Hand-over note after the customer visit.

The customer makes commercial cleaning machines and sells them through dealers and cleaning contractors to shops, offices and hotels. Night staff are hard to find, so they want a robot that sweeps, vacuums and mops hard indoor floors by itself while people walk about. They plan 2,000 a year. It is a middle-priced machine: cost matters, but the contractor's own fitters must be able to keep it running.

What it must do:
- Turn on the spot in a passage 600 mm wide. Body no more than 440 mm in length or width, and 400 mm high.
- Weigh no more than 27 kg dry, so that two people can lift it into a van.
- Sweep up to the skirting, and mop a path at least 230 mm wide in one pass, at 0.3 m/s.
- Carry 4 litres of clean water, take back the same amount dirty, and hold 0.9 litre of dry dirt. Staff empty and rinse all of this, and change the mop, without tools.
- Work two hours on a charge, at an average of 120 W.
- Cross 10 mm door sills and climb 1:12 ramps.
- Meet IP24, and bear 300 N on top when somebody leans on it.
- Stop at stairs and people, and be stopped by hand.

It must charge at the customer's existing dock. This has two contacts 115 mm apart, 110 mm above the floor, and gives 21.9 V at 4 A.

The customer assembles and tests in-house, and has a small machine shop and an electronics bench. Regular suppliers cover castings, sheet metal, plastics, rubber, turned parts, springs, extrusions, textiles, circuit boards, plating and painting, plus the usual catalogues for motors, bearings and sensors.

# The design

**1. Loads from the brief**

I budget 24.5 kg dry. The water only moves from one tank to the other, but staff may refill before they empty, so I count two fills of 4.8 kg: 34.1 kg. A 1:12 ramp then asks for 34.1 × 9.81 × 0.083 = 28 N. Two hours at 120 W take 240 Wh.

**2. A round body that turns about its middle**

A 440 mm square has a diagonal of 622 mm and jams in the passage. I take a drum of 195 mm radius with side flats at 189 mm, and put the drive axle through its centre. Two side brushes, 115 mm out and 115 mm ahead, reach 240 mm from the centre, so the robot turns within 480 mm. Their tips pass the flats by 3 mm, so they reach the skirting only if the robot follows it closely.

**3. Tanks side by side, bin between**

Stacked tanks would keep the weight central, but duct, cables and bin would have to pierce both. Side by side, each tank is one plain tub. The price is a sideways load: 47 N × 100 mm / 251 mm of track moves 19 N from one wheel to the other. Wheels and posts fill the sides, so tanks and bin draw out at the back, each held by a sprung tongue of the tray beneath.

The 3 kg battery stands 130 mm ahead of the axle and balances the water, whose centre lies about 36 mm behind it.

**4. Wheels on stops, rear caster on a spring**

With wheels hung freely on springs, one full tank would make the robot list. Each wheel arm therefore rests on an upper stop, and a spring of about 46 N (estimated) pushes the wheel up to 10 mm down into a dip. On the springs alone, just off the stops and with 0.5 friction, the tyres still grip with 46 N, against the ramp's 28 N; deeper in a dip the springs slacken.

The front caster is fixed in height. The rear one slides 12.5 mm up and 2.5 mm down, so it hardly lifts the drive wheels at the foot of a ramp; their springs take up the last millimetre.

**5. Wheel drive**

- A 19:1 gearmotor sits on the arm's pivot. Gears of 18, 44 and 54 teeth add 3:1 and bridge the 80 mm to the axle.
- At 56 rpm a 102 mm tyre runs at 0.3 m/s.
- Rated torque is 1.9 N m a wheel: 2 × 1.9 / 0.051 = 75 N.
- At the 4.5 N m peak the teeth carry 4.5 / 0.027 = 167 N, about 67 MPa at the pinion's root.
- The wheel overhangs its nearer bearing by 15 mm, and the bearings stand 19.5 mm apart. With both tanks full, a wheel load of about 115 N gives 115 × 34.5 / 19.5 = 203 N there, light work for a 10 × 22 × 6 bearing, whose static rating is about 1.27 kN.

**6. Two floating heads**

Flaps and bristles bite only 2 mm, so a roller fixed to the frame would miss a 3 mm dip. Each head swings on trunnions 70 mm from its roller, which can sink 4.3 mm and rise 7.3 mm. The sweep hood rides on its end walls; the mop lies on its pile.

The 144 mm sweep roller fits between the wheels, and the side brushes feed it. The 258 mm mop sits 80 mm behind the axle. A motor in line with it would reach 129 + 74 = 203 mm from the middle, where the drum's skin is only 178 mm out. So a belt folds each motor back over its roller.

With about 18 N on the mop (estimated) and 0.6 friction, it needs 18 × 0.6 × 0.024 = 0.26 N m; the drive is rated at 0.5, which leaves 0.24 / 0.024 = 10 N for the scraper's drag on the pile. The sweep drive's 0.15 N m allows 6 N of drag at the flaps, and each side brush's 0.15 N m allows 2 N at its tips. All three drags are still to be measured.

**7. Water and air**

A pump feeds nine jets over the mop. A steel blade scrapes the pile into a tray, and a second pump lifts the dirty water to 284 mm, above the waste tank's full level of 277 mm. Spread over two hours, 4.2 litres are 35 mL a minute; the pumps give 1 L a minute, so they run in short bursts. The mop tray can spill on a cross slope, so when the computer's inertial unit reports a ramp, the jets stop and the second pump empties the tray before the robot turns. Whether that keeps the ramp dry is to be tested.

Dirt is flung up a 45 degree ramp and drawn through a bellows into the bin. A pleated filter protects the 70 W fan, and a muffler turns the exhaust to a grille at the back.

**8. Steel frame, moulded skin**

Three 4 mm steel plates on square posts carry everything. Each plate weighs up to 0.115 m² × 4 mm × 7,850 kg/m³ = 3.6 kg before openings. Aluminium would save two thirds of that, but the mass limit allows steel, which is cheaper and takes M3 to M5 threads directly. A moulded chassis would need another large tool. Four hollow pillars under the lid pass a load on the lidar guard to the top deck.

**9. Energy, wiring and stopping**

The dock's 21.9 V suits six lithium iron phosphate cells: 19.2 V × 15 Ah = 288 Wh. Power and control boards lie on the top deck, above the water. One cable trunk rises between the tanks; hoses have 5 mm bore. Leads that would do harm if swapped have plugs of different pin count or pitch. With one plug for both, swapped wheel motors would steer the robot the wrong way, swapped pumps or level sensors would spill water, and a rear drop sensor in a front one's socket would send the robot back over the edge. Leads that still share a plug do no harm, such as those of the two brushes, whose turning sense is set by the soldering at the motors, or are too short to be swapped, such as those of a brush and the stop button.

A lidar looks out at 345 mm. Range sensors, a depth camera and five drop sensors slow or stop the robot; the bumper only reports a touch. The stop button cuts the motors for driving and cleaning, and shorts the wheel motors to brake them.

**Making, at 2,000 a year**

- Skin, tanks, hoods, gearcases: injection moulded, with draft on deep walls; bearing seats are bored afterwards.
- Plates, bulkhead, brackets: laser-cut, folded or tapped where needed.
- Gears: sintered, with their bores.
- Posts, bumper blocks and the heads' bearing blocks: sawn bar, drilled in jigs; the bumper blocks' slots are milled.
- Axles, stub shafts and pins: turned. Seals and foam: die-cut.
- Bought: motors, fan, pumps, battery, lidar, sensors, computer, casters, bearings, belts, couplings, filter, mop sleeve.

**Assembly and service**

1. Build wheel drives, heads, boards, tanks and bin on the bench.
2. Fit brush motors, speaker and drop sensors to the base plate.
3. Hang wheel drives, posts and caster guide under the main deck; join it to the base; fit wheels and casters from below.
4. Add tray, duct, fan and both heads, and push the hoses on while the frame is open. Then bulkhead, pumps and battery.
5. Add top deck, boards, lidar and harness, then shell, bumper, skirt, band and lid.
6. Fit mop tray, brushes, tanks and bin.

One thumb screw frees a roller, two free the mop tray. A worn wheel slides 22 mm inboard and drops out.

**Check against the brief**

The changes asked for in this text aren't in the model below yet, and hold up its release.

- Passage 600 mm: met, 480 mm.
- Size: met, 396 long, 384 wide over the brushes, 360 high.
- Mass 27 kg: 24.5 kg estimated, without the brakes, larger bin and larger caster asked for here; to be weighed with them.
- Skirting: to be tested. The brushes pass the sides by only 3 mm, so the robot must follow the wall that closely. Longer tufts must ease that; how long, without catching in the tyres or the front caster, is to be tested.
- Mop path: met, 255 mm. Speed: met, 0.3 m/s.
- Water: met. The clean tank holds about 4.7 L, of which 4.2 L lie above its empty mark; the waste tank takes 4.4 L to its full mark.
- Dirt: not met. The bin takes about 1.0 L gross, but level dirt covers the low inlet at about 0.3 L and may block its flap sooner, so the bin must grow upward until 0.9 L lies below both inlet and filter. Fan and console must make way, for which the brief leaves 400 − 360 = 40 mm of height.
- Emptying and mop change without tools: met, but mop and mop tray come out from below, so the robot must be tipped up, with the tanks out. It could fall back on a hand, so each robot must come with a stand that holds it tipped, which isn't in the model yet; how firmly is to be tested.
- Two hours: met at 120 W with a new battery (2.4 h), but missed once it has aged below 240 / 288 = 83% of its capacity. It must be replaced by then; its supplier must say after how many charges. The real average is to be tested.
- Ramp: torque met, 75 N against 28 N; grip with the heads dragging is to be tested.
- Sill: not met as drawn. A 40 mm caster needs a push of 1.7 times its load to start up a 10 mm edge, more than the tyres may grip from standstill. A run-up brings 1.1 J, against 0.7 J to lift about 70 N. The heads rise only 7.3 mm and may drag on the sill. The front caster must grow; the rear one has no room to, between mop and skirt, so its spring must be soft enough to yield before the tyres slip, which is to be tested. The sweep hood meets the edge 58 mm from its pivot, so the heads must rise 10 × 70 / 58 = 12 mm, through larger openings in the base plate and with the hose and leads above them moved aside. The tyres meet the same edge and need a tread with √(51² − 41²) / 41 = 0.74 friction. With two fills they may also need 34.1 × 9.81 / 2 × 0.0303 = 5.1 N m a wheel, above the 4.5 N m peak, so the robot must take a run-up there too; whether that is enough is to be tested.
- IP24: to be tested. The sensor board and the motors' plugs hang above or close beside the base plate's openings, so they must first be sealed or coated.
- 300 N on top: 2.2 MPa in the pillars, or about 9 MPa if one takes it all, against about 50 MPa for PC-ABS; the guard, and the lid outside the pillars, are to be tested.
- Stairs and people: to be tested. Hand stop: met on level floors, not met on ramps, where the robot creeps.
- Dock: pads met, 115 mm apart at 110 mm. The bumper stands about 6 mm further forward right before them, and 15 mm at its middle, so whether the dock's contacts reach them is to be tested.
- Upkeep by the contractor's fitters: not shown. Rollers, brushes and wheels come off from below, but battery and pumps lie behind the shell, and fan and wheel drives deeper still, so fitters must try these jobs before release.
- Price: not costed; parts, tools and assembly must be priced at 2,000 a year before release.

Trade-offs I accept: about 60 mm on each side is swept but not mopped. Changing the battery means taking the shell off. All peaks at once draw 19.7 A through a 20 A fuse.

Not accepted: Stopped on a ramp, the robot creeps, as it has no holding brake. Each wheel motor must get a spring-applied brake, released by power, which takes the hoses' room beside the cable trunk, so these must move. The brakes' coils draw on top of the 19.7 A, so the fuse must grow too.

design.py (build123d, millimetres) builds the pieces and their assembly, and ends with product, the parts list, where each made piece names the folder of its shop programs. Its other words: bodies: what moves as one, the first standing still; joins: how the copies of a body hold; joints: a tree, each at 0 in the pose drawn; stops: copies that meet at the end of a range; couples: gears, screws, belts and cables; rolls: how it runs on the floor; springs: their two ends; cables: drawn only; order: each copy with the way it comes from, and how far; show: about six seconds of the product at work; along: threaded on before the wire is fixed; bends: pressed aside as the other moves; limbs: a latch, tab or flap that bends as part of its piece; carries: the load of its use; yearly: how many are made in a year; spec: the ratings, loads, sizes and flows of such a product; drives: what moves each axis. Part 1 of 5:

FILE: design.py
"""Commercial floor-cleaning robot: it sweeps, vacuums and mops. It drives toward -y; its left side is +x."""

import math
from collections import Counter
from functools import cache

from build123d import *


# Drum: a circle with a blended flat on each side
DRUM = (195, 189, 140)  # radius, half width over the flats, blend radius
RADIUS, FLAT = DRUM[:2]
SHELL_LOW, SHELL_TOP = 31, 310
SHELL_WALL = 2  # at the lower rim; the core's draft thickens it upward
DRAFT = math.tan(math.radians(0.52))  # of deep walls
SEAM = 0.3
SHELL_LUGS = [(x, y) for x in (164, -164) for y in (-72, 72)]
LUG_HOLE = 5  # for M4: it takes up the mouldings' scatter across the drum

# Band, lamps, lid and lidar guard
APRON_LOW, BAND_EDGE, BAND_TOP = 286.5, 320, 324
APRON_X, LAMP_X = (114.5, 145.5), (141, 163)  # slanted edges: x below, x above
LID_EDGE, LID_TOP, LID_WALL = 330.5, 333, 3
LID_SCREW_RADIUS, LID_SCREW_SEAT = 172, 326.5
LID_COLLAR = (85, 1.5)  # round the lidar
LID_PLUGS = [(x, y) for x in (60, -60) for y in (-60, 60)]
LID_PILLARS = [(x, y) for x in (26, -26) for y in (-47, 47)]  # they take a load on the guard down to the top deck
GUARD = (60.5, 55.5, 35)  # as DRUM
GUARD_LOW, GUARD_TOP, BEAM_Z = 336, 360, 345
GUARD_SLOT = (76, 12)
GUARD_SCREWS = [(x, y) for x in (33, -33) for y in (-33, 33)]

# Front
BEZEL, WIDE_WINDOW, BEZEL_Z = (192, 40), (170, 22), 216
PANEL_LOW, PANEL_TOP, PANEL_HUMP = 83, 138, 163
PANEL_FACE, PANEL_BACK = 0.8, 4.5  # below the drum's skin
SMALL_WINDOW, SMALL_WINDOW_Z = (61, 15), 144
PAD, PAD_ANGLE, PAD_Z, PAD_SHEET = (36, 37), 17.2, 110, 1.2
LASER_ANGLE, LASER_Z = 44, 110
BUMPER_LOW, BUMPER_TOP, BUMPER_END = 38.2, 77, -72
BUMPER_OUT, BUMPER_TRAVEL, BUMPER_Z = 5, 4, 48
FIELD_MARGIN = 10.5  # from the bumper's end to its sunk side field
STRIP_Z, STRIP_ARC, STRIP_CAP, RANGE_X, BUMPER_WINDOW = 66, 66.5, 4.5, 53, (51, 16)
BUMPER_PIN_X, BUMPER_BOSS_Y, BUMPER_SPRING = 86, -163, 12
BUMPER_BLOCK, BUMPER_COIL = (30, 18, 20), (9, 0.6)
BUMPER_GUIDE = (7.3, 6.3)  # a slot, so that the pins don't wedge when a corner is hit
NOSE_Y, NOSE_Z = -188.5, 50  # seat of the drop sensor that leads the front caster
BUMPER_TRIP = 1.5  # the flag cuts the beam after so much travel
BLOCK_SCREW_X = 9.5

# Sides and back
SIDE_HALF, SIDE_TOP = 50, 252
SIDE_WINDOW, SIDE_WINDOW_Z = (19, 60), 82
GRIP_LOW, GRIP_KNEE, GRIP_TOP, GRIP_DEPTH = 169, 191, 213, 19
SIDE_SCREW_Z = (150, 223)
SKIRT_FRONT, SKIRT_TOP = 29, 88
JACK_Y, JACK_Z = 55, 48
STOP_Z, SWITCH_Z = 279, 253.5

# Frame
PLATE, SHEET, STRAP_SHEET = 4, 3, 2
BASE_Z, DECK_Z, TOP_Z = 34, 110, 297  # undersides
BASE_TOP, DECK_TOP, TOP_TOP = BASE_Z + PLATE, DECK_Z + PLATE, TOP_Z + PLATE
POST, POST_X, SIDE_POST_Y, UPPER_POST_Y = 12, 174, 29, 45
REAR_POST = (52, 168)
SIDE_POSTS = [(x, y) for x in (POST_X, -POST_X) for y in (-SIDE_POST_Y, SIDE_POST_Y)]
LOWER_POSTS = SIDE_POSTS + [(s * x, y) for x, y in ((64, -132), REAR_POST) for s in (1, -1)]
UPPER_POSTS = [(x, y) for x in (POST_X, -POST_X) for y in (-UPPER_POST_Y, UPPER_POST_Y)]
GUIDE_SCREW_Z, SKIRT_SCREW_Z = (62, 86), 74
TRUNK, TRUNK_D = (0, -64), 44
BAY_WAYS, WAY_D = [(82, -118), (-82, -118)], 24
REAR_WAY = (0, 135)
BULKHEAD_Y = -93  # its front face
BULKHEAD_FEET = [(s * x, -104) for x in (94, 114) for s in (1, -1)]
BULKHEAD_HEAD = [(30, -104), (-30, -104)]
BATTERY, STRAP_Z, STRAP_SCREW_X = (108, 70, 160), 170, 66

# Drive wheels and their swinging gearcases
WHEEL_D, WHEEL_WIDTH, WHEEL_X = 102, 27, 125.5
AXLE_Z = WHEEL_D / 2
MODULE, PINION, IDLER, GEAR = 1, 18, 44, 54
IDLER_AT = MODULE * (GEAR + IDLER) / 2
ARM = IDLER_AT + MODULE * (IDLER + PINION) / 2
ARM_ANGLE, ARM_RANGE = 24, (-8, 0)  # the robot rides on the upper stops, so the water can't make it list
PIVOT_Y, PIVOT_Z = -ARM * math.cos(math.radians(ARM_ANGLE)), AXLE_Z + ARM * math.sin(math.radians(ARM_ANGLE))
CASE_X, CASE_DEPTH, CASE_WALL = 141, 17, 2.5
CASE_RADII, CASE_EARS = (31.5, 24), [(-35, 0), (58, 30), (58, -30)]
GEAR_Z, GEAR_WIDTH = 6, 8
WHEEL_BEARING_Z = (-3.5, 16)
WHEEL_BAY = (89, -59, 56)  # inner x, front and rear y: the wheel slides off its axle and drops out
LIFT_SENSOR_Z, LIFT_PITCH = 53, 36  # it loses the axle's end when the wheel drops
GUIDE_X = POST_X - POST / 2 - PLATE
PIVOT_BLOCK_X, PIVOT_SCREW = 132, 29
SPRING_X, SPRING_SEAT = CASE_X + 9, 32.5  # the seat stands so far above the axle
MOTOR_D, MOTOR_LENGTH, MOTOR_PILOT, MOTOR_BOLTS = 36, 74, 22, 28  # PG36 gearmotor face: 4 x M3
MOTOR_SCREWS = [(MOTOR_BOLTS / 2 * math.cos(math.radians(a)), MOTOR_BOLTS / 2 * math.sin(math.radians(a))) for a in range(45, 360, 90)]

# Casters and side brushes
CASTERS = [(0, -149), (0, 156)]  # the rear one is sprung
CASTER_D, CASTER_TRAIL, CASTER_TOP = 40, 11, 52
CASTER_RANGE = (-2.5, 12.5)  # it takes a 10 mm step, and the foot of a 1:12 ramp
BUSHING, BUSHING_FLANGE, BUSHING_BOLTS, BUSHING_SPACER = (12, 21, 30), (32, 6), 32, 14  # LMK12UU: bore, outside, length; square flange; bolt circle
BRUSHES, BRUSH_ARM_ANGLE = [(115, -115), (-115, -115)], 15
BRUSH_ROOT_Z, BRUSH_SLOPE, BRUSH_SLEEVE, TUFT_BEND = 27.5, 24, 26, 15  # free, a tuft's tip lies 6.5 below the floor, which bends it up by so many degrees
BRUSH_MOTOR_SCREW = 8.5  # face of a 25 mm gearmotor: 2 x M3 at 17
FLANK_SENSOR, REAR_SENSOR = (152, -92), (90, 153)  # drop sensors: ahead and outboard of each tyre, and behind
EAR_PITCH = 26  # of the small sensors

# Floating heads: y of the roller's axis, half length, room behind the axis, z of the axis, y from there to the pivot, x of the arms
ROLLER_D = 48
SWEEP = (-18, 72, 30, 22, -70, 45)  # flaps and bristles bite 2 mm
MOP = (80, 129, 36.5, 24, 70, 62)
ROLLERS = (SWEEP, MOP)
HEAD_PIVOT_Z, HEAD_RANGE = 27, (-3.5, 6)  # a roller sinks 4.3 and rises 7.3
HEAD_ARM, HEAD_STOP, HEAD_HEEL = (10, 3), 20, 16  # an arm's flange; so far from the pivot, its web and its heel meet the base plate
TRUNNION_D, HEAD_BLOCK, HEAD_BLOCK_PITCH, HEAD_PLAY = 6, (10, 26, 12), 18, 0.3
HOOD_ROOM, HOOD_WALL, HOOD_LOW, HOOD_END = 26, 2.5, -12, 4
HOOD_ROOF, HOOD_EAR_Z = HOOD_ROOM + HOOD_WALL, 8
SWEEP_SPLAY = 2  # the sweep hood's back wall leans 3 degrees more than its draft, because the throat opens in it
RELEASE = 8  # room at the idle end, into which a roller slides off its dog
BELT_CENTRES, PULLEY_D = 54, 18.3  # 168-3GT belt on 20 teeth
BELT_TAKE_UP = (-3, 1)  # the motor slides in slots: down to lift the belt over a flange, up to tension it
DRIVE_SCREWS, SLIDE_SCREWS = [(21.5, 32.5), (-21.5, 32.5)], [(MOTOR_BOLTS / 2, 0), (-MOTOR_BOLTS / 2, 0)]
TUBE_D, TUBE_WALL, PLUG_FLANGE = 25, 1.5, 1.5
THUMB_SCREW_X = 24  # beyond the roller's end
SPRAY_Y, SPRAY_INLET_X, DIP_TUBE, TRAY_SCREW = -9, 35, (-46, 31.5), (100, 46.5)
MOP_SPRING, MOP_COIL, MOP_SPRING_LENGTH = (50, 11), (14, 1), 38  # it stands opposite the motor's weight

# Tanks, bin and air path
TRAY_TOP = DECK_TOP + 3
TANK_X, TANK_FRONT, TANK_RIM, TANK_TOP, TANK_WALL = (40, 166), -88, 290, 293, 2.4
TANK_PORT, TANK_FILLER, FILLER = (88, 135), (103, -53), (104, 54, 20)  # the filler passes a hand, and lies flush at the front, so the tank pours out
HANDLE_AT, HANDLE_SPAN, HANDLE_SLIDE, HANDLE = (100, 47), 90, 12, (20, 133, 1.5)
TRAY_GATE = (0, 90)  # the stub of the tray's sprue stands in a hole of the deck
TANK_GATE, GATE_GROOVE = (TANK_FILLER[0], 20), (10, 0.8)  # the sprue's stub under a tank runs in a groove of the tray
RISER_TOP = 284  # waste water falls in from above the full level
PUMP_X, PUMP_Z, PORT_PITCH, HOSE_Y = 79, 195, 18, -111
LEVEL_SENSORS = [(128, 140), (-128, 277)]  # clean tank empty, waste tank full
FAN_PLATE_Y, FAN_Z, INLET_Z, BIN_STOP_Z = 36, 203, 141, 168
BIN_GASKET, BIN_STOP = 5, 3.25  # soft foam, 10 kPa at 25%: it is squeezed 35% at the stops, and 25% back at the latch
BIN_HALF, BIN_FRONT, BIN_TOP = 38.5, FAN_PLATE_Y + SHEET + BIN_STOP, 234
LATCHES = {"clean latch": 72, "waste latch": -72, "bin latch": 27}  # x of the tray's tongues
LATCH_INSET, LATCH_PLAY = 27.5, 0.5  # the wall that they catch, under the drum's skin
TONGUE_WIDTH, TONGUE_LENGTH, TONGUE_TIP, LATCH_BARB, LATCH_SWING = 14, 50, 14, 5, 7
INLET, FILTER, FILTER_PORT = (52, 26), (58, 50, 12), (50, 42)
DUCT_Y, DUCT, DUCT_LOW, DUCT_TOP = 21, (56.4, 24.4), 86, 160
MUFFLER_TOP, EXHAUST = 72, (60, 21, 260.5)  # above the fan's axis; the window in the fan plate, and its z
MUFFLER_EARS = [(x, z) for x in (29, -29) for z in (-29, MUFFLER_TOP + 4.5)]
DUCT_SCREWS, TRAY_SCREWS, FAN_PLATE_SCREWS = [(15, -2), (-15, -2)], [(28, -35), (-28, -35)], [(31, 27), (-31, 27)]
BIN_SENSOR = (0, 64)  # it looks up through deck and tray
CONSOLE_HALF, CONSOLE_LOW, CONSOLE_END, CONSOLE_WALL = 37.5, 243, 174, 2.2  # the stop button stays inside the drum's circle
CONSOLE_SCREWS, BIN_RAIL_X, BIN_RUNNER_X = [(15, 75), (-15, 75), (0, 107)], 26, 14

# Boards: centre, size
CONTROL_BOARD, POWER_BOARD, COMPUTER = ((0, -119), (132, 62)), ((104, 20), (96, 100)), ((-104, 0), (85, 56))
SENSOR_BOARD = ((0, -110), (100, 40))  # it hangs under the main deck
BOARD_SPACER, BOARD_THICKNESS, BOARD_CORNER, BOARD_HOLE, BOARD_HOLE_INSET = 5, 1.6, 3, 3.2, 4
BOARD_Z = TOP_TOP + BOARD_SPACER
LIDAR_SCREWS = [(0, 42), (36, -21), (-36, -21)]
SPEAKER, SPEAKER_D, SPEAKER_HEIGHT, SPEAKER_PITCH = (0, -88), 40, 14, 50  # it sounds down through the base plate
LAMP_ANGLE, LAMP_RADIUS = 47, 160
# Sockets: name, (x, y) of its pins on the board, series, pins, turn. Spare pins or another series key those whose leads would do harm if swapped
CONTROL_SOCKETS = {
    "left drive": ((46, -25), "XH", 6, 0), "right drive": ((-46, -25), "XH", 8, 0), "left brush": ((29, -25), "XH", 4, 0), "right brush": ((-27.5, -25), "XH", 4, 0),
    "sweep": ((15, -25), "XH", 2, 0), "mop": ((-15, -25), "XH", 2, 0), "fan": ((0, -25), "XH", 7, 0),
    "clean pump": ((60, -2), "XH", 3, 0), "waste pump": ((-58, -2), "XH", 5, 0), "left lamp": ((60, -14), "PH", 2, 0), "right lamp": ((-60, -14), "PH", 2, 0),
    "left level": ((60, 9), "PH", 3, 0), "right level": ((-58, 9), "PH", 6, 0),
    "supply": ((42, 17), "VH", 6, 180), "computer": ((-6, 26), "PH", 5, 0), "sensors": ((8, 26), "PH", 4, 0),
}
POWER_SOCKETS = {
    "control": ((-26, -36), "VH", 6, 0), "battery": ((0, -35), "XT", 2, 0), "pads": ((21, -36), "VH", 2, 0), "jack": ((33, -36), "VH", 2, 0),
    "computer": ((-40, 30), "XH", 3, 0), "switch": ((-28, 43), "XH", 2, 0), "stop": ((-16, 43), "XH", 4, 0),
}
SENSOR_SOCKETS = {
    "nose": ((0, 15), "XH", 3, 0), "control": ((-5.5, -15), "PH", 4, 0), "bin": ((5.5, -15), "PH", 3, 0),
    **{f"{side} {name}": ((s * x, y), series, pins, 0) for s, side in ((1, "left"), (-1, "right"))
       for name, x, y, series, pins in (("range", 12, 15, "PH", 4), ("bumper", 24, 15, "PH", 3), ("flank", 35, 15, "XH", 3),
                                        ("wall", 16.5, -15, "PH", 3), ("lift", 26, -15, "PH", 3), ("rear", 36.5, -15, "PH", 5))},
}
# Mated connectors: pitch, width beyond the end pins, extent along y from the pins, height. JST PH and XH stand upright; JST VH and XT60 lie flat, and open toward -y
CONNECTORS = {"PH": (2, 2, (-2.8, 1.7), 8), "XH": (2.5, 2.45, (-3.4, 2.35), 9.8), "VH": (3.96, 1.95, (-22, 1.4), 9.4), "XT": (7.2, 4.2, (-26, 2), 8.4)}
POWER_PIN_HOLES = {"VH": 1.7, "XT": 2.7}

UP, DOWN, LEFT, RIGHT, FORE, AFT = (0, 0, 1), (0, 0, -1), (1, 0, 0), (-1, 0, 0), (0, -1, 0), (0, 1, 0)
CUT, COMMON = Mode.SUBTRACT, Mode.INTERSECT
STANDING = (Align.CENTER, Align.CENTER, Align.MIN)
SIDES = (1, -1)


def at(x, y, z, way=UP, across=None):
    """A place whose z points along way."""
    return Location(Plane((x, y, z), x_dir=across or (AFT if abs(way[0]) == 1 else LEFT if abs(way[0]) < 1e-9 else (-way[1], way[0], 0)), z_dir=way))


def outward(angle, radius, z):
    """A place that looks out of the drum, angle degrees to the left of the front."""
    return Rot(0, 0, angle) * at(0, -radius, z, FORE)


def oblong(width, height, radius, x=0, y=0):
    return [(x + sx * width / 2, y + sy * height / 2, radius) for sx, sy in ((1, -1), (1, 1), (-1, 1), (-1, -1))]


def both_sides(corners):
    """A symmetric outline from its +x half, which is given from below upward."""
    return corners + [(-x, y, r) for x, y, r in reversed(corners)]


def rounded(corners, grow=0):
    """The face within corners (x, y, radius), anticlockwise, moved outward by grow."""
    arcs = []
    for before, (x, y, radius), after in zip(corners[-1:] + corners[:-1], corners, corners[1:] + corners[:1]):
        a, b = Vector(x - before[0], y - before[1]).normalized(), Vector(after[0] - x, after[1] - y).normalized()
        turn = math.atan2(a.cross(b).Z, a.dot(b))
        out = Vector(a.Y + b.Y, -a.X - b.X).normalized()
        tip = Vector(x, y) + out * (grow / math.cos(turn / 2))
        r = radius and max(radius + math.copysign(1, turn) * grow, 0.2)
        leg = r * math.tan(abs(turn) / 2)
        arcs.append((tip - a * leg, tip - out * math.copysign(r / math.cos(turn / 2) - r, turn), tip + b * leg))
    edges = []
    for (start, middle, end), following in zip(arcs, arcs[1:] + arcs[:1]):
        if (end - start).length > 1e-6:
            edges.append(Edge.make_three_point_arc(start, middle, end))
        if (following[0] - end).length > 1e-6:
            edges.append(Edge.make_line(end, following[0]))
    return Face(Wire(edges))


def lobes(radii, distance, grow=0):
    """The face round two circles, the second so far along x."""
    r0, r1 = radii[0] + grow, radii[1] + grow
    way = Vector(1, 0).rotate(Axis.Z, math.degrees(math.acos((r0 - r1) / distance)))
    a, b = way * r0, Vector(distance, 0) + way * r1
    c, d = Vector(b.X, -b.Y), Vector(a.X, -a.Y)
    return Face(Wire([Edge.make_line(d, c), Edge.make_three_point_arc(c, (distance + r1, 0), b), Edge.make_line(b, a), Edge.make_three_point_arc(a, (-r0, 0), d)]))


def plan(inset, sizes=DRUM):
    """The drum's outline, so far under its skin."""
    radius, flat, blend = (size - inset for size in sizes)
    centre = Vector(flat - blend, math.sqrt((radius - blend) ** 2 - (flat - blend) ** 2))
    way = centre.normalized()
    a, b, c = Vector(flat, centre.Y), centre + (way + Vector(1, 0)).normalized() * blend, way * radius
    edges = []
    for s in SIDES:
        def p(v, sx, sy):
            return (s * sx * v.X, s * sy * v.Y)
        edges += [Edge.make_line(p(a, 1, -1), p(a, 1, 1)), Edge.make_three_point_arc(p(a, 1, 1), p(b, 1, 1), p(c, 1, 1)),
                  Edge.make_three_point_arc(p(c, 1, 1), (0, s * radius), p(c, -1, 1)), Edge.make_three_point_arc(p(c, -1, 1), p(b, -1, 1), p(a, -1, 1))]
    return Face(Wire(edges))


def drafted(outline, *levels, on=Plane.XY):
    """A body with draft: an outline (corners, or a function of the growth) lofted straight through levels (growth, height)."""
    faces = [outline(grow) if callable(outline) else rounded(outline, grow) for grow, _ in levels]
    return Solid.make_loft([(on.location * Pos(0, 0, height) * face).outer_wire() for face, (_, height) in zip(faces, levels)], ruled=True)


def drum(*levels, sizes=DRUM):
    """A body of the drum's outline through levels (inset, z)."""
    return drafted(lambda inset: plan(inset, sizes), *levels)


def skin(inset, low=20, high=340):
    return drum((inset, low), (inset, high))


def ahead(corners, grow=0, near=90, far=205, lean=0, true_at=0):
    """A prism toward the front through corners (x, z, radius). With lean 1 or -1 it widens or narrows by the draft, and has its size true_at so far ahead."""
    return drafted(corners, *[(grow + lean * DRAFT * (y - true_at), y) for y in (near, far)], on=Plane.XZ)


def slab(x0, x1, y0, y1, z0, z1):
    return Solid.make_box(abs(x1 - x0), abs(y1 - y0), abs(z1 - z0), Plane((min(x0, x1), min(y0, y1), min(z0, z1))))


def rod(d, z0, z1, mode=Mode.ADD, lean=0):
    """A round feature at each current location, d across at z0; it narrows toward z1 by lean degrees a side."""
    end = d - 2 * abs(z1 - z0) * math.tan(math.radians(lean))
    with Locations((0, 0, min(z0, z1))):
        if lean:
            Cone(*((d / 2, end / 2) if z1 > z0 else (end / 2, d / 2)), abs(z1 - z0), align=STANDING, mode=mode)
        else:
            Cylinder(d / 2, abs(z1 - z0), align=STANDING, mode=mode)


def seat(d, mouth, floor, stock=0):
    """A bore with a lead-in chamfer at each current location; stock is left on its wall for boring."""
    rod(d - 2 * stock, mouth, floor, CUT)
    rod(d + 1, mouth, mouth + math.copysign(0.6, floor - mouth), CUT, 45)


def turned(profile, mode=Mode.ADD):
    """Revolves a profile of (diameter, z) about z."""
    revolve(Face(Wire.make_polygon([(d / 2, 0, z) for d, z in profile])), Axis.Z, mode=mode)


def eased(body, radius, way):
    """A body whose outermost face, that way, has a rounded rim."""
    return body.fillet(radius, body.faces().sort_by(Axis((0, 0, 0), way))[-1].outer_wire().edges())


def inside_corners(body, *heights):
    """The edges along which two faces meet in a sharp inside corner: all of them, or those that lie level at these heights."""
    faces = {}
    for face in body.faces():
        for edge in face.edges():
            if not heights or any(all(abs((edge @ t).Z - z) < 0.01 for t in (0, 0.3, 1)) for z in heights):
                faces.setdefault(edge, []).append(face)
    normals = {edge: [face.normal_at(edge @ 0.5) for face in pair] for edge, pair in faces.items() if len(pair) == 2}
    return ShapeList(edge for edge, (a, b) in normals.items() if a.get_angle(b) > 45 and body.is_inside(edge @ 0.5 + (a - b) * 0.01))


def screw_boss(height, root=0):
    """A boss for a 2.9 thread-forming screw, standing on z = 0 at each current location."""
    rod(6.4, -root, height, lean=1)
    rod(2.4, height, height - 8.5, CUT, 0.52)


def head_pivot(roller):
    """y and z of a head's pivot, from its roller's axis."""
    return roller[4], HEAD_PIVOT_Z - roller[3]


def latch_wall(x):
    """y of the wall that a latch catches."""
    return math.sqrt((RADIUS - LATCH_INSET) ** 2 - x * x)


def tongue(x, gap=0):
    """x0, x1, y0, y1 of a latch's tongue, from its root to its tip."""
    y = round(latch_wall(x))
    return x - TONGUE_WIDTH / 2 - gap, x + TONGUE_WIDTH / 2 + gap, y - TONGUE_LENGTH - gap, y + TONGUE_TIP + gap


def board_holes(board, placed=True):
    (x, y), (width, height) = board
    return [(x * placed + u, y * placed + v) for u, v, _ in oblong(width - 2 * BOARD_HOLE_INSET, height - 2 * BOARD_HOLE_INSET, 0)]


LID_SCREWS = [((LID_SCREW_RADIUS - (RADIUS - FLAT) * (a % 180 == 90)) * math.sin(math.radians(a)), -LID_SCREW_RADIUS * math.cos(math.radians(a))) for a in range(0, 360, 45)]
BLOCK_Y = BUMPER_BOSS_Y + BUMPER_SPRING + BUMPER_BLOCK[1] / 2
HOSE_X = PUMP_X - PORT_PITCH / 2
HOSE_WAYS, HOSE_WAY_D = [(s * HOSE_X, HOSE_Y) for s in SIDES], 16
LAMPS = [Rot(0, 0, s * LAMP_ANGLE) * Pos(0, -LAMP_RADIUS + 4, TOP_TOP) for s in SIDES]
# Seats of the sensors behind the windows
CAMERA_Y, CAMERA_SCREW_X, DOCK_Y, DOCK_SCREW_X, RANGE_Y, LASER_SCREW = -172, 50, -179, 24, -175, 24
WALL_SENSOR_Z, TRANSDUCER_D = 91, 10


# ---------------------------------------------------------------- the skin

PANEL_OUTLINE = both_sides([(158, PANEL_LOW, 8), (149, PANEL_TOP, 12), (40, PANEL_TOP, 7), (34, PANEL_HUMP, 10)])
SIDE_OUTLINE = [(SIDE_HALF, 20, 0), (SIDE_HALF, SIDE_TOP, 26), (-SIDE_HALF, SIDE_TOP, 26), (-SIDE_HALF, 20, 0)]
SKIRT_OUTLINE = [(200, 10, 0), (200, SKIRT_TOP + 0.35, 0), (SKIRT_FRONT, SKIRT_TOP + 0.35, 13), (SKIRT_FRONT, 10, 0)]
GRIP_OUTLINE = both_sides([(23, GRIP_LOW, 4), (36.5, GRIP_KNEE, 10), (36.5, GRIP_TOP, 6)])
TRAPEZOID = [(-14, -24.5, 3), (14, -14, 3), (14, 14, 3), (-14, 24.5, 3)]
HATCH_OUTLINE = both_sides([(TANK_X[1] + 1.2, TRAY_TOP - 1.2, 3), (TANK_X[1] + 1.2, TOP_Z - 0.6, 2)])


def slant(edge, z):
    """x of one of the slanted edges of apron and lamps at height z."""
    return edge[0] + (edge[1] - edge[0]) * (z - APRON_LOW) / (SHELL_TOP - APRON_LOW)


def shell_room(low=SHELL_LOW - 1, high=SHELL_TOP + 1):
    return drum(*((SHELL_WALL + (z - SHELL_LOW) * DRAFT, z) for z in (low, high)))


def make_shell():
    with BuildPart() as shell:
        add(skin(0, SHELL_LOW, SHELL_TOP))
        add(shell_room(), mode=CUT)
        # front: notch for apron and lamps, openings for bezel and panel, slot for the bumper
        add(drafted(both_sides([(LAMP_X[0], APRON_LOW, 3), (slant(LAMP_X, 315), 315, 0)]), (0, 90), (0, 205), on=Plane.XZ), mode=CUT)
        add(drafted(oblong(BEZEL[0] - 7, BEZEL[1] - 6, 7, 0, BEZEL_Z), (0, 160), (0.35, 196), on=Plane.XZ), mode=CUT)
        add(ahead(PANEL_OUTLINE, SEAM), mode=CUT)
        rim = [edge for edge in shell.edges(Select.LAST) if PANEL_LOW - 1 < (edge @ 0.5).Z < PANEL_HUMP + 1 and math.hypot((edge @ 0.5).X, (edge @ 0.5).Y) > RADIUS - 0.1]
        chamfer(rim, PANEL_FACE)  # the skin runs down to the sunk panel
        slot = drum((7, BUMPER_LOW - 0.3), (-1, BUMPER_LOW - 0.8), (-1, BUMPER_TOP + 0.8), (7, BUMPER_TOP + 0.3))
        add(slot & slab(-200, 200, -200, BUMPER_END + BUMPER_TRAVEL + 0.5, 0, 100), mode=CUT)
        # sides and skirt
        for s in SIDES:
            add(drafted(SIDE_OUTLINE, (0.1, s * 180), (0.3, s * 191), on=Plane.YZ), mode=CUT)
        add(drum((-1, 20), (-1, SKIRT_TOP + 0.3), (7, SKIRT_TOP - 0.1)) & drafted(SKIRT_OUTLINE, (0, -200), (0, 200), on=Plane.YZ), mode=CUT)
        # hatch for tanks, bin and console
        add(drafted(HATCH_OUTLINE, (0, -85), (1.05, -197), on=Plane.XZ), mode=CUT)
        # lugs that stand on the top deck
        for x, y in SHELL_LUGS:
            lug = drafted(oblong(30, 16, 7, x + math.copysign(7, x), y), (-0.1, SHELL_TOP - 3), (0, SHELL_TOP))
            add(lug & skin(2))
        with Locations(*SHELL_LUGS):
            rod(9.6, SHELL_TOP - 3, TOP_TOP, lean=1)
            rod(LUG_HOLE, SHELL_TOP, TOP_TOP, CUT, -0.6)
    return shell.part


def band_room(more=0):
    return drum((2.8 + more, APRON_LOW - 2), (3.2 + more, BAND_EDGE - 1.8), (9.7 + more, BAND_TOP - 3))


def under_band():
    """All that lies below the band's lower edge."""
    apron = ahead(both_sides([(APRON_X[0], APRON_LOW + 0.25, 0), (slant(APRON_X, 315), 315, 0)]), far=260)
    return slab(-250, 250, -250, 250, 250, SHELL_TOP) - apron


def make_band():
    with BuildPart() as band:
        add(drum((-0.17, APRON_LOW - 1), (0.15, BAND_EDGE), (9, BAND_TOP)))
        add(band_room(), mode=CUT)
        fillet(inside_corners(band.part, BAND_EDGE - 1.8), 1.5)
        add(drum((30.1, BAND_TOP - 4), (30, BAND_TOP + 1)), mode=CUT)
        add(under_band(), mode=CUT)
        with Locations(*LID_SCREWS):
            rod(8, BAND_TOP - 3, BAND_TOP - 8, lean=1)
            rod(4, BAND_TOP, BAND_TOP - 6, CUT, 0.52)  # M3 insert
        with Locations(*SHELL_LUGS):
            rod(13.2, BAND_TOP - 3, SHELL_TOP, lean=1)
            rod(9.2, BAND_TOP, SHELL_TOP + 3, CUT, 1)
            rod(LUG_HOLE, SHELL_TOP, SHELL_TOP + 3, CUT)
    return band.part


def make_left_lamp_lens():
    low, high = APRON_LOW + 0.15, SHELL_TOP - 0.15
    face = [(slant(APRON_X, low) + SEAM, low, 0), (slant(LAMP_X, low) - SEAM, low, 3), (slant(LAMP_X, high) - SEAM, high, 0), (slant(APRON_X, high) + SEAM, high, 0)]
    flange = [(APRON_X[0] - 8, low + 1, 1), (LAMP_X[0] - 4, low + 1, 1), (LAMP_X[1] - 5, SHELL_TOP + 1, 1), (LAMP_X[1] - 5, SHELL_TOP + 6, 1), (APRON_X[1] - 2, SHELL_TOP + 6, 1)]
    with BuildPart() as lens:
        add(ahead(face, lean=-1, true_at=110) & skin(0))
        add(ahead(flange) & band_room())  # taped behind the band
        add([skin(4.4), ahead(face, -2.2, lean=-1, true_at=110) & skin(2)], mode=CUT)
    return lens.part


def make_right_lamp_lens():
    return mirror(make_left_lamp_lens(), Plane.YZ)


def make_lid():
    with BuildPart() as lid:
        add(drum((9.5, BAND_TOP), (10, LID_EDGE - 1.2), (11.5, LID_EDGE), (60, LID_TOP)))
        add(drum((-17, LID_TOP - 1), (-16, LID_TOP), (-8, LID_TOP + 0.35), (-4.7, LID_TOP + 0.8), (-3.9, GUARD_LOW - 0.5), (-3, GUARD_LOW), sizes=GUARD))  # podium, blended in
        rod(LID_COLLAR[0], GUARD_LOW, GUARD_LOW + LID_COLLAR[1], lean=10)
        add(drum((12.4, BAND_TOP - 1), (12.8, LID_EDGE - LID_WALL), (60.2, LID_TOP - LID_WALL)), mode=CUT)
        add(drum((-1.5, LID_TOP - 4), (0, GUARD_LOW - LID_WALL), sizes=GUARD), mode=CUT)
        rod(79, LID_TOP - 4, GUARD_LOW + 2, CUT, 0.6)
        rib = drafted(oblong(92, 1.7, 0, 114), (-0.1, LID_TOP - 5), (0, LID_TOP - 2.5))
        add([rib.rotate(Axis.Z, 22.5 + 45 * k) for k in range(8)])
        with Locations(*LID_SCREWS):
            rod(11.4, LID_EDGE - 1, BAND_TOP, lean=1)
            rod(7, LID_SCREW_SEAT, LID_TOP, CUT, -2)
            rod(3.4, BAND_TOP, LID_SCREW_SEAT, CUT)
        with Locations(*LID_PLUGS):
            rod(12.4, LID_TOP - 1.2, LID_TOP, CUT)
            rod(9, LID_TOP - LID_WALL, LID_TOP, CUT)
        with Locations(*GUARD_SCREWS):
            rod(3.2, LID_TOP - 1, GUARD_LOW, CUT)
        with Locations(*LID_PILLARS):
            rod(9.4, GUARD_LOW - LID_WALL, TOP_TOP + 0.2, lean=0.55)
            rod(5.8, TOP_TOP + 0.2, GUARD_LOW - LID_WALL, CUT, 0.55)
    return lid.part


def make_lid_plug():
    with BuildPart() as plug:
        turned([(0, 0), (11.4, 0), (11.8, -0.2), (11.8, -1.2), (9.4, -1.2), (9.4, -4.5), (8.2, -5.5), (6, -5.5), (5.8, -1.5), (0, -1.5)])
    return plug.part


LIDAR_SEAL = (73, 84, 4)  # the lidar's base squeezes it by a quarter


def make_lidar_seal():
    with BuildPart() as seal:
        rod(LIDAR_SEAL[1], 0, LIDAR_SEAL[2])
        rod(LIDAR_SEAL[0], 0, LIDAR_SEAL[2], CUT)
    return seal.part


def guard_room():
    return eased(drum((3.1, GUARD_LOW - 1), (3.2, GUARD_LOW + 3.6), (8, GUARD_TOP - 2.6), sizes=GUARD), 1.3, UP)


def guard_slot():
    return drafted(oblong(*GUARD_SLOT, 5.5, 0, BEAM_Z), (-0.15, 38.5), (0.6, 100), on=Plane.XZ)


def make_lidar_guard():
    with BuildPart() as guard:
        add(drum((0.25, GUARD_LOW), (0.28, GUARD_LOW + 1.4), (3.8, BEAM_Z + 5), (3.83, BEAM_Z + 6.6), (5.6, GUARD_TOP - 2.5), (6.4, GUARD_TOP - 0.7), (8, GUARD_TOP), sizes=GUARD))
        add(guard_room(), mode=CUT)
        add([guard_slot().rotate(Axis.Z, 90 * k) for k in range(4)], mode=CUT)
        web = drafted([(47, -0.9, 0), (54, -0.9, 0), (54, 0.9, 0), (47, 0.9, 0)], (-0.2, GUARD_LOW + 0.5), (0, GUARD_TOP - 2))
        add([web.rotate(Axis.Z, 45 + 90 * k) for k in range(4)])
        with Locations(*GUARD_SCREWS):
            rod(7, GUARD_TOP - 2, GUARD_LOW, lean=0.6)
            rod(2.5, GUARD_LOW, GUARD_TOP - 3, CUT, 0.52)
    return guard.part


def make_bezel():
    rim, mouth = oblong(*BEZEL, 10, 0, BEZEL_Z), oblong(*WIDE_WINDOW, 5, 0, BEZEL_Z)
    with BuildPart() as bezel:
        add(ahead(rim) & skin(-1.2) - skin(0))
        add(ahead(rim, -4, lean=1, true_at=185) & skin(-0.6) - skin(3.4))
        add(ahead(mouth, lean=1, true_at=175), mode=CUT)
        # the rim slopes in toward the window
        low, top, end = BEZEL_Z - WIDE_WINDOW[1] / 2, BEZEL_Z + WIDE_WINDOW[1] / 2, WIDE_WINDOW[0] / 2
        slopes = drum((1.7, low + 0.3), (-1.5, low - 4.5), (-1.5, top + 4.5), (1.7, top - 0.3))
        add(slopes & drafted(both_sides([(end + 6, -210, 0), (end + 6, -174.4, 0), (end - 1, -173.6, 0)]), (0, low - 9), (0, top + 9)) & ahead(mouth, 4.7), mode=CUT)
    return bezel.part


def make_wide_window():
    mouth = oblong(*WIDE_WINDOW, 5, 0, BEZEL_Z)
    with BuildPart() as window:
        add(ahead(mouth, -0.2) & skin(2))
        add(ahead(mouth, 3.5) & skin(3.4))
        add(skin(5), mode=CUT)
        with Locations(*[at(s * CAMERA_SCREW_X, CAMERA_Y - 8.5, BEZEL_Z, AFT) for s in SIDES]):
            screw_boss(8.5, 4.3)
    return window.part


def laser_mouth(s):
    """The flared opening for a line laser."""
    def outline(grow):
        flare = grow + 3.1  # the inner side runs along the mould's pull
        corners = [(s * (x - flare), z + math.copysign(0.375 * flare, z), r) if x < 0 else (s * x, z, r) for x, z, r in TRAPEZOID]
        return rounded(corners[::s], grow)
    return outward(s * LASER_ANGLE, RADIUS, LASER_Z) * drafted(outline, (-3, -6), (0.6, 1))


def make_front_panel():
    with BuildPart() as panel:
        add(ahead(PANEL_OUTLINE) & skin(PANEL_FACE))
        add(ahead(PANEL_OUTLINE, 3.5) & shell_room())  # welded behind the shell
        add(skin(PANEL_BACK), mode=CUT)
        add(ahead(oblong(*SMALL_WINDOW, 4, 0, SMALL_WINDOW_Z)), mode=CUT)
        add([laser_mouth(s) for s in SIDES], mode=CUT)
        for s in SIDES:
            recess = outward(s * PAD_ANGLE, RADIUS, PAD_Z) * drafted(oblong(*PAD, 6), (0.4, -4), (0.4, 1))
            add(recess - skin(PANEL_FACE + 0.8), mode=CUT)
        with Locations(*[at(*outward(s * PAD_ANGLE, RADIUS - 3, PAD_Z).position, FORE) for s in SIDES]):  # for the pads' studs
            rod(5.5, -5, 5, CUT)
    return panel.part


def make_small_window():
    mouth = oblong(*SMALL_WINDOW, 4, 0, SMALL_WINDOW_Z)
    with BuildPart() as window:
        add(ahead(mouth, -0.15) & skin(PANEL_FACE + 0.8))
        add(ahead(mouth, 3) & skin(PANEL_BACK))
        add(skin(PANEL_BACK + 1.4), mode=CUT)
        with Locations(*[at(s * DOCK_SCREW_X, DOCK_Y - 8.5, SMALL_WINDOW_Z, AFT) for s in SIDES]):
            screw_boss(8.5, 1)
    return window.part


def round_wall(outer, inner):
    """A piece of the drum's front, seen from a place on its skin: y is up, z points out."""
    axis = Plane((0, -60, -RADIUS), z_dir=AFT)
    return Solid.make_cylinder(RADIUS - outer, 120, axis) - Solid.make_cylinder(RADIUS - inner, 120, axis)


def make_laser_window():
    with BuildPart() as window:
        add(drafted(oblong(34, 56, 4), (0, -12), (0, 0)) & round_wall(PANEL_BACK, PANEL_BACK + 2))
        with Locations(*[at(0, s * LASER_SCREW, -PANEL_BACK - 2, DOWN) for s in SIDES]):
            screw_boss(8.5, 0.5)
    return window.part


def make_charging_pad():
    face = PANEL_FACE + 0.8 - PAD_SHEET
    with BuildPart() as pad:
        add(drafted(oblong(*PAD, 6), (0, -6), (0, 1)) & round_wall(face, face + PAD_SHEET))
    return pad.part


def grip_pocket(grow=0):
    floor = FLAT - GRIP_DEPTH - grow
    ramp = [(floor, GRIP_KNEE + 2 - grow / 2, 8), (FLAT + 3, GRIP_LOW - 3 - grow * 1.6, 0), (FLAT + 3, GRIP_TOP + 9, 0), (floor, GRIP_TOP + 9, 0)]
    return drafted(GRIP_OUTLINE, (grow - 0.8, floor - 1), (grow + 0.1, FLAT + 2), on=Plane.YZ) & drafted(ramp, (0, -50), (0, 50), on=Plane.XZ)


def make_left_side_panel():
    cup = grip_pocket(2.2)
    with BuildPart() as panel:
        add(skin(0, SHELL_LOW) - skin(2.8))
        add(drafted(SIDE_OUTLINE, (-0.2, 180), (-0.4, 191), on=Plane.YZ), mode=COMMON)
        add(drafted([(y, z - 0.45, r) for y, z, r in SKIRT_OUTLINE], (0.1, 180), (0.3, 191), on=Plane.YZ), mode=CUT)
        add(cup.fillet(2.5, [edge for edge in cup.edges() if (edge @ 0.5).X < FLAT + 1.5]) & skin(1))
        fillet(inside_corners(panel.part), 1.4)  # the grip's root
        add(grip_pocket(), mode=CUT)
        fillet(inside_corners(panel.part), 1.2)  # in the grip
        add(drafted(oblong(*SIDE_WINDOW, 5, 0, SIDE_WINDOW_Z), (0, 180), (0, 191), on=Plane.YZ), mode=CUT)
        with Locations(*[at(POST_X + POST / 2, s * UPPER_POST_Y, z, LEFT) for s in SIDES for z in SIDE_SCREW_Z]):
            rod(8.6, 6, 0, lean=1)
            rod(5, 0, 5.5, CUT)  # M4 insert
    return panel.part


def make_right_side_panel():
    return mirror(make_left_side_panel(), Plane.YZ)


def make_side_window():
    with BuildPart() as window:
        with BuildSketch():
            RectangleRounded(SIDE_WINDOW[0] + 6, SIDE_WINDOW[1] + 6, 8)
        extrude(amount=-1.5)
        with BuildSketch():
            RectangleRounded(SIDE_WINDOW[0] - SEAM, SIDE_WINDOW[1] - SEAM, 4.85)
        extrude(amount=2.5, taper=1)
    return window.part


JACK_ANGLE = math.degrees(math.asin((JACK_Y - 25) / DRUM[2]))
JACK = Pos(DRUM[2] - FLAT, 25, JACK_Z) * Rot(0, 0, -JACK_ANGLE) * at(-DRUM[2], 0, 0, RIGHT)
SKIRT_SEAT_Y = REAR_POST[1] + POST / 2


def moulded_skirt():
    with BuildPart() as skirt:
        add(drum((2.6, SHELL_LOW - 0.1), (0, SHELL_LOW + 0.1), (0, SKIRT_TOP - 0.45), (2.6, SKIRT_TOP - 0.25)))
        add(drafted(SKIRT_OUTLINE, (-SEAM, -200), (-SEAM, 200), on=Plane.YZ), mode=COMMON)
        add(skin(2.5), mode=CUT)
        seats = [at(s * REAR_POST[0], SKIRT_SEAT_Y, SKIRT_SCREW_Z, AFT) for s in SIDES]
        add([place * Solid.make_cone(6.3, 6.6, 18) & skin(1) for place in seats])
        with Locations(*seats):
            rod(8.4, 2.5, 20, CUT, -1)
            rod(4.5, 0, 2.5, CUT)
        fillet([edge for edge in inside_corners(skirt.part) if (edge @ 0.5).Y > SKIRT_SEAT_Y + 3], 1.2)  # the seats' roots
    return skirt.part


def make_rear_skirt():
    with BuildPart() as skirt:
        add(moulded_skirt())
        with Locations(JACK):
            rod(8, -4, 1, CUT)  # M8 x 1 for the charging jack
    return skirt.part


def bumper_ring(profile):
    """A ring about the bumper's centre through a profile of (inset, z)."""
    return Pos(0, -BUMPER_OUT) * Solid.revolve(Face(Wire.make_polygon([(0, RADIUS - inset, z) for inset, z in profile])), 360, Axis.Z)


def bumper_skin(inset):
    return bumper_ring([(inset, 20), (inset, 100), (RADIUS, 100), (RADIUS, 20)])


BUMPER_BACK = [(5.5, BUMPER_TOP), (5.5, STRIP_Z - 8.5), (2.6, STRIP_Z - 10), (2.6, BUMPER_LOW)]


def make_bumper():
    with BuildPart() as bumper:
        add(bumper_ring([(0, BUMPER_LOW + 0.1), (0, STRIP_Z - 8), (1.2, STRIP_Z + 7), (1.6, BUMPER_TOP - 0.3), *BUMPER_BACK]))
        add(slab(-200, 200, -210, BUMPER_END, 0, 100), mode=COMMON)
        groove = bumper_ring([(-1, STRIP_Z - 8), (3, STRIP_Z - 6.6), (3, STRIP_Z + 6.6), (-1, STRIP_Z + 7.6)])
        add(groove & slab(-200, 200, -210, BUMPER_END - 4, 0, 100), mode=CUT)
        for s in SIDES:
            field = ahead(oblong(117, 14, 4, s * 141, BUMPER_Z), near=60, lean=1, true_at=150)
            field_end = drafted(oblong(140, 14, 5, BUMPER_END - FIELD_MARGIN - 70, BUMPER_Z), (1, 0), (0, s * 185), on=Plane.YZ)
            add((field & field_end) - bumper_skin(1), mode=CUT)
            add(ahead(oblong(*BUMPER_WINDOW, 7.9, s * RANGE_X, BUMPER_Z)), mode=CUT)
            # stop rib with its web, and flag for the light switch
            stop = drafted(oblong(2, 10, 0, s * (BUMPER_PIN_X + 10), BUMPER_Z), (-0.1, -(BUMPER_BOSS_Y + BUMPER_SPRING - BUMPER_TRAVEL)), (0.15, 180), on=Plane.XZ)
            flag = drafted(oblong(1.8, 7, 0, s * BUMPER_PIN_X, STRIP_Z + 1), (-0.1, BUMPER_TRIP - BLOCK_Y), (0.28, 182), on=Plane.XZ)
            web = drafted(oblong(6, 1.6, 0, s * (BUMPER_PIN_X + 7), BUMPER_Z), (-0.1, 0.5 - BUMPER_BOSS_Y), (0.1, 180), on=Plane.XZ)
            boss = at(s * BUMPER_PIN_X, BUMPER_BOSS_Y, BUMPER_Z, FORE) * Solid.make_cone(5, 5.2, 20)
            add([stop & bumper_skin(1.5), web & bumper_skin(1.5), flag & bumper_skin(4), boss & bumper_skin(1.5)])
        with Locations(*[at(s * BUMPER_PIN_X, BUMPER_BOSS_Y, BUMPER_Z, FORE) for s in SIDES]):
            rod(6, 0, 7, CUT)  # M5 insert
            rod(5.4, 7, 13, CUT, 1)
        seats = [at(s * EAR_PITCH / 2, NOSE_Y, NOSE_Z, FORE) for s in SIDES]
        add([place * Solid.make_cone(3.1, 3.3, 11) & bumper_skin(1.5) for place in seats])
        with Locations(*seats):
            rod(2.3, 0, 8.5, CUT, 0.52)
    return bumper.part


def make_bumper_window():
    mouth = oblong(*BUMPER_WINDOW, 7.9, RANGE_X, BUMPER_Z)
    with BuildPart() as window:
        add(ahead(mouth, -0.15, lean=-1, true_at=185) & bumper_skin(0.2))
        add(ahead(oblong(BUMPER_WINDOW[0] + 3, BUMPER_WINDOW[1], 2, RANGE_X, BUMPER_Z), -0.08) & bumper_skin(2.6))
        add(bumper_skin(3.9), mode=CUT)
        seats = [at(RANGE_X + s * EAR_PITCH / 2, RANGE_Y, BUMPER_Z, FORE) for s in SIDES]
        add([place * Solid.make_cone(3, 3.3, 22) & bumper_skin(2) for place in seats])
        add([place * Solid.make_cone(1.2, 1, 22) & bumper_skin(3.2) for place in seats], mode=CUT)
        with Locations(at(RANGE_X, RANGE_Y, BUMPER_Z, FORE)):  # the black ultrasonic transducer lies flush in it
            rod(TRANSDUCER_D + 0.1, 10, 22, CUT, -0.6)
    return window.part


# ---------------------------------------------------------------- the frame

def holes(d, places):
    """Round holes in the current sketch."""
    with Locations(*places):
        Circle(d / 2, mode=CUT)


def windows(*spans, radius=3):
    """Openings (x0, x1, y0, y1) in the current sketch."""
    for x0, x1, y0, y1 in spans:
        with Locations(((x0 + x1) / 2, (y0 + y1) / 2)):
            RectangleRounded(abs(x1 - x0), abs(y1 - y0), radius, mode=CUT)


def ears(centre, pitch=EAR_PITCH, along=(0, 1)):
    return [(centre[0] + s * along[0] * pitch / 2, centre[1] + s * along[1] * pitch / 2) for s in SIDES]


BLOCK_SCREWS = [p for s in SIDES for p in ears((s * BUMPER_PIN_X, BLOCK_Y), 2 * BLOCK_SCREW_X, (1, 0))]
BRUSH_SCREWS = [p for brush in BRUSHES for p in ears(brush, 2 * BRUSH_MOTOR_SCREW)]

DROP_SENSORS = [Pos(s * x, y, BASE_TOP) * Rot(0, 0, turn) for (x, y), turn in ((FLANK_SENSOR, 90), (REAR_SENSOR, 0)) for s in SIDES]
DROP_SCREWS = [tuple((sensor * Pos(s * EAR_PITCH / 2, 0)).position)[:2] for sensor in DROP_SENSORS for s in SIDES]
HEAD_BLOCKS = [(s * (arm + HEAD_ARM[0] / 2 + HEAD_PLAY + HEAD_BLOCK[0] / 2), y + reach) for y, _, _, _, reach, arm in ROLLERS for s in SIDES]
HOOD_SCREWS = [p for block in HEAD_BLOCKS for p in ears(block, HEAD_BLOCK_PITCH)]
BUSHING_HOLES = [(BUSHING_BOLTS / 2 * math.cos(math.radians(a)), BUSHING_BOLTS / 2 * math.sin(math.radians(a))) for a in range(45, 360, 90)]
BUSHING_SCREWS = [(CASTERS[1][0] + x, CASTERS[1][1] + y) for x, y in BUSHING_HOLES]
PLUNGER_WAY_D, SENSOR_WAY_D = 17, 11
PIVOT_SCREWS = [p for s in SIDES for p in ears((s * PIVOT_BLOCK_X, PIVOT_Y), 2 * PIVOT_SCREW)]
SPRING_PILOTS = [(SPRING_X, 0), (-SPRING_X, 0), (MOP_SPRING[0], MOP[0] + MOP_SPRING[1])]
SPACERS = board_holes(CONTROL_BOARD) + board_holes(POWER_BOARD) + board_holes(COMPUTER)
LAMP_SCREWS = [tuple((lamp * Pos(s * EAR_PITCH / 2, 0)).position)[:2] for lamp in LAMPS for s in SIDES]
SPEAKER_SCREWS = ears(SPEAKER, SPEAKER_PITCH, (1, 0))


def make_base_plate():
    with BuildPart() as plate:
        with BuildSketch():
            add(plan(3.2))
            inner, front, rear = WHEEL_BAY
            outer, (y, half, behind, *_) = POST_X - POST / 2 + 0.5, MOP
            windows(*[(s * inner, s * outer, front, rear) for s in SIDES], (-outer, outer, SWEEP[0] - HOOD_ROOF - 3.5, rear))
            windows((-half - HOOD_END - 1, half + HOOD_END + RELEASE + 0.7, y - HOOD_ROOF - 1.5, y + behind + HOOD_WALL + 2), radius=1)
            windows((-half - 27, -half, y - HOOD_ROOF - 1.5, y + 21.5), (-half - 12, -half + 3, y, y + 27.5))  # the mop's drive passes here
            windows((half, half + THUMB_SCREW_X + 7.5, y - 8.5, y + 9.5), *[(x - 7, x + 7, y, y + TRAY_SCREW[1] + 6.5) for x, _ in TRAY_BOSSES])
            for y, _, _, _, reach, arm in ROLLERS:  # the ends of these notches are the heads' upper stops
                windows(*[(s * arm - 6.5, s * arm + 6.5, y, y + reach - math.copysign(HEAD_STOP, reach)) for s in SIDES], radius=1)
            windows((-37, 37, MOP[0], 200), (-7, 7, -200, CASTERS[0][1]))
            holes(CASTER_D + 2 * CASTER_TRAIL + 12, CASTERS[:1])
            holes(5.5, LOWER_POSTS)
            holes(4.5, BLOCK_SCREWS)
            holes(9.5, BRUSHES)
            holes(3.4, BRUSH_SCREWS)
            holes(SENSOR_WAY_D, [tuple(sensor.position)[:2] for sensor in DROP_SENSORS])
            holes(3, DROP_SCREWS + HOOD_SCREWS + SPEAKER_SCREWS)  # M3
            with Locations(SPEAKER):
                Circle(4, mode=CUT)
                with PolarLocations(12, 6):
                    Circle(4, mode=CUT)
        extrude(amount=PLATE)
    return plate.part


def deck_outline():
    """The decks are cut back in front, where the shell's sensors pass them."""
    with BuildSketch() as deck:
        add(plan(6))
        with Locations((0, -154)):
            Rectangle(400, 100, mode=CUT)
        Circle(164)
    return deck.sketch


def make_main_deck():
    with BuildPart() as deck:
        with BuildSketch():
            add(deck_outline())
            with Locations((PIVOT_BLOCK_X, PIVOT_Y - PIVOT_SCREW), (-PIVOT_BLOCK_X, PIVOT_Y - PIVOT_SCREW)):
                Circle(9)
            windows((-DUCT[0] / 2 - 3.3, DUCT[0] / 2 + 3.3, DUCT_Y - DUCT[1] / 2 - 3.3, DUCT_Y + DUCT[1] / 2 + 3.3))
            windows(*[tongue(x, 1.2) for x in LATCHES.values()], radius=1)
            holes(TRUNK_D, [TRUNK])
            holes(HOSE_WAY_D, HOSE_WAYS)
            holes(5.5, LOWER_POSTS + UPPER_POSTS + CASTERS[:1])
            holes(PLUNGER_WAY_D, CASTERS[1:])
            holes(SENSOR_WAY_D, [BIN_SENSOR, TRAY_GATE])
            holes(4.5, PIVOT_SCREWS)
            holes(5, SPRING_PILOTS)  # M5
            holes(4, BULKHEAD_FEET + DUCT_SCREWS + TRAY_SCREWS + BUSHING_SCREWS)  # M4
            holes(3, board_holes(SENSOR_BOARD) + ears(BIN_SENSOR))  # M3
        extrude(amount=PLATE)
    return deck.part


def make_top_deck():
    with BuildPart() as deck:
        with BuildSketch():
            add(deck_outline())
            holes(TRUNK_D, [TRUNK])
            holes(WAY_D, BAY_WAYS + [REAR_WAY])
            holes(5.5, UPPER_POSTS)
            holes(3.4, BULKHEAD_HEAD + FAN_PLATE_SCREWS)
            holes(4, SHELL_LUGS)  # M4
            holes(3, SPACERS + LIDAR_SCREWS + LAMP_SCREWS + CONSOLE_SCREWS)  # M3
        extrude(amount=PLATE)
    return deck.part


END_TAP = (5, 11, 14)  # thread, its depth, drilled depth


def tap_tool(d, depth, drilled):
    """A blind tapped hole, downward from z = 0."""
    with BuildPart() as tool:
        core = {3: 2.5, 4: 3.3, 5: 4.2, 8: 6.8}[d]
        turned([(0, 0), (d, 0), (d, -depth), (core, -depth), (core, -drilled), (0, -drilled - 0.3 * core)])
    return tool.part


def post(length, cross_holes, cross_thread=None, countersink=None):
    with BuildPart() as bar:
        Box(POST, POST, length, align=STANDING)
        with Locations(at(0, 0, length), at(0, 0, 0, DOWN)):
            add(tap_tool(*END_TAP), mode=CUT)
        with Locations(*[at(0, 0, z, LEFT) for z in cross_holes]):
            rod(4.5, -POST, POST, CUT)
            if countersink:
                rod(countersink, -POST / 2, countersink / 2 - 1 - POST / 2, CUT, 45)
        if cross_thread:
            with Locations(at(0, 0, cross_thread, AFT)):
                rod(4, -POST, POST, CUT)  # M4
    return bar.part


def make_lower_post():
    return post(DECK_Z - BASE_TOP, [z - BASE_TOP for z in GUIDE_SCREW_Z], SKIRT_SCREW_Z - BASE_TOP)


COUNTERSINK = 9  # ISO 10642 M4; the tanks slide past the heads


def make_upper_post():
    return post(TOP_Z - DECK_TOP, [z - DECK_TOP for z in SIDE_SCREW_Z], countersink=COUNTERSINK)


def folded(points, thickness, x0, x1):
    """Bent sheet from x0 to x1, whose mid-line runs through points (y, z); the inside radius is one thickness."""
    def side(way):
        corners = [(y, z, 1.5 * thickness) for y, z in points]
        line = []
        for k, (y, z, r) in enumerate(corners):
            a = Vector(y - corners[max(k - 1, 0)][0], z - corners[max(k - 1, 0)][1])
            b = Vector(corners[min(k + 1, len(corners) - 1)][0] - y, corners[min(k + 1, len(corners) - 1)][1] - z)
            step = sum((Vector(v.Y, -v.X).normalized() for v in (a, b) if v.length), Vector()) * (way * thickness / 2)
            line.append((y + step.X, z + step.Y, r + math.copysign(thickness / 2, a.cross(b).Z) * way if a.length and b.length else 0))
        return line
    return Solid.extrude(Plane.YZ.offset(x0).location * rounded(side(1) + side(-1)[::-1]), (x1 - x0, 0, 0))


BULKHEAD_HALF, FLANGE = 150, 19
FOOT_X, HEAD_HALF = (84, 124), 45
SOCKET_PITCH, PUMP_PITCH, PUMP_EAR_Z = 28, 40, PUMP_Z + 40
STRAP_SCREWS = [(s * STRAP_SCREW_X, STRAP_Z) for s in SIDES]
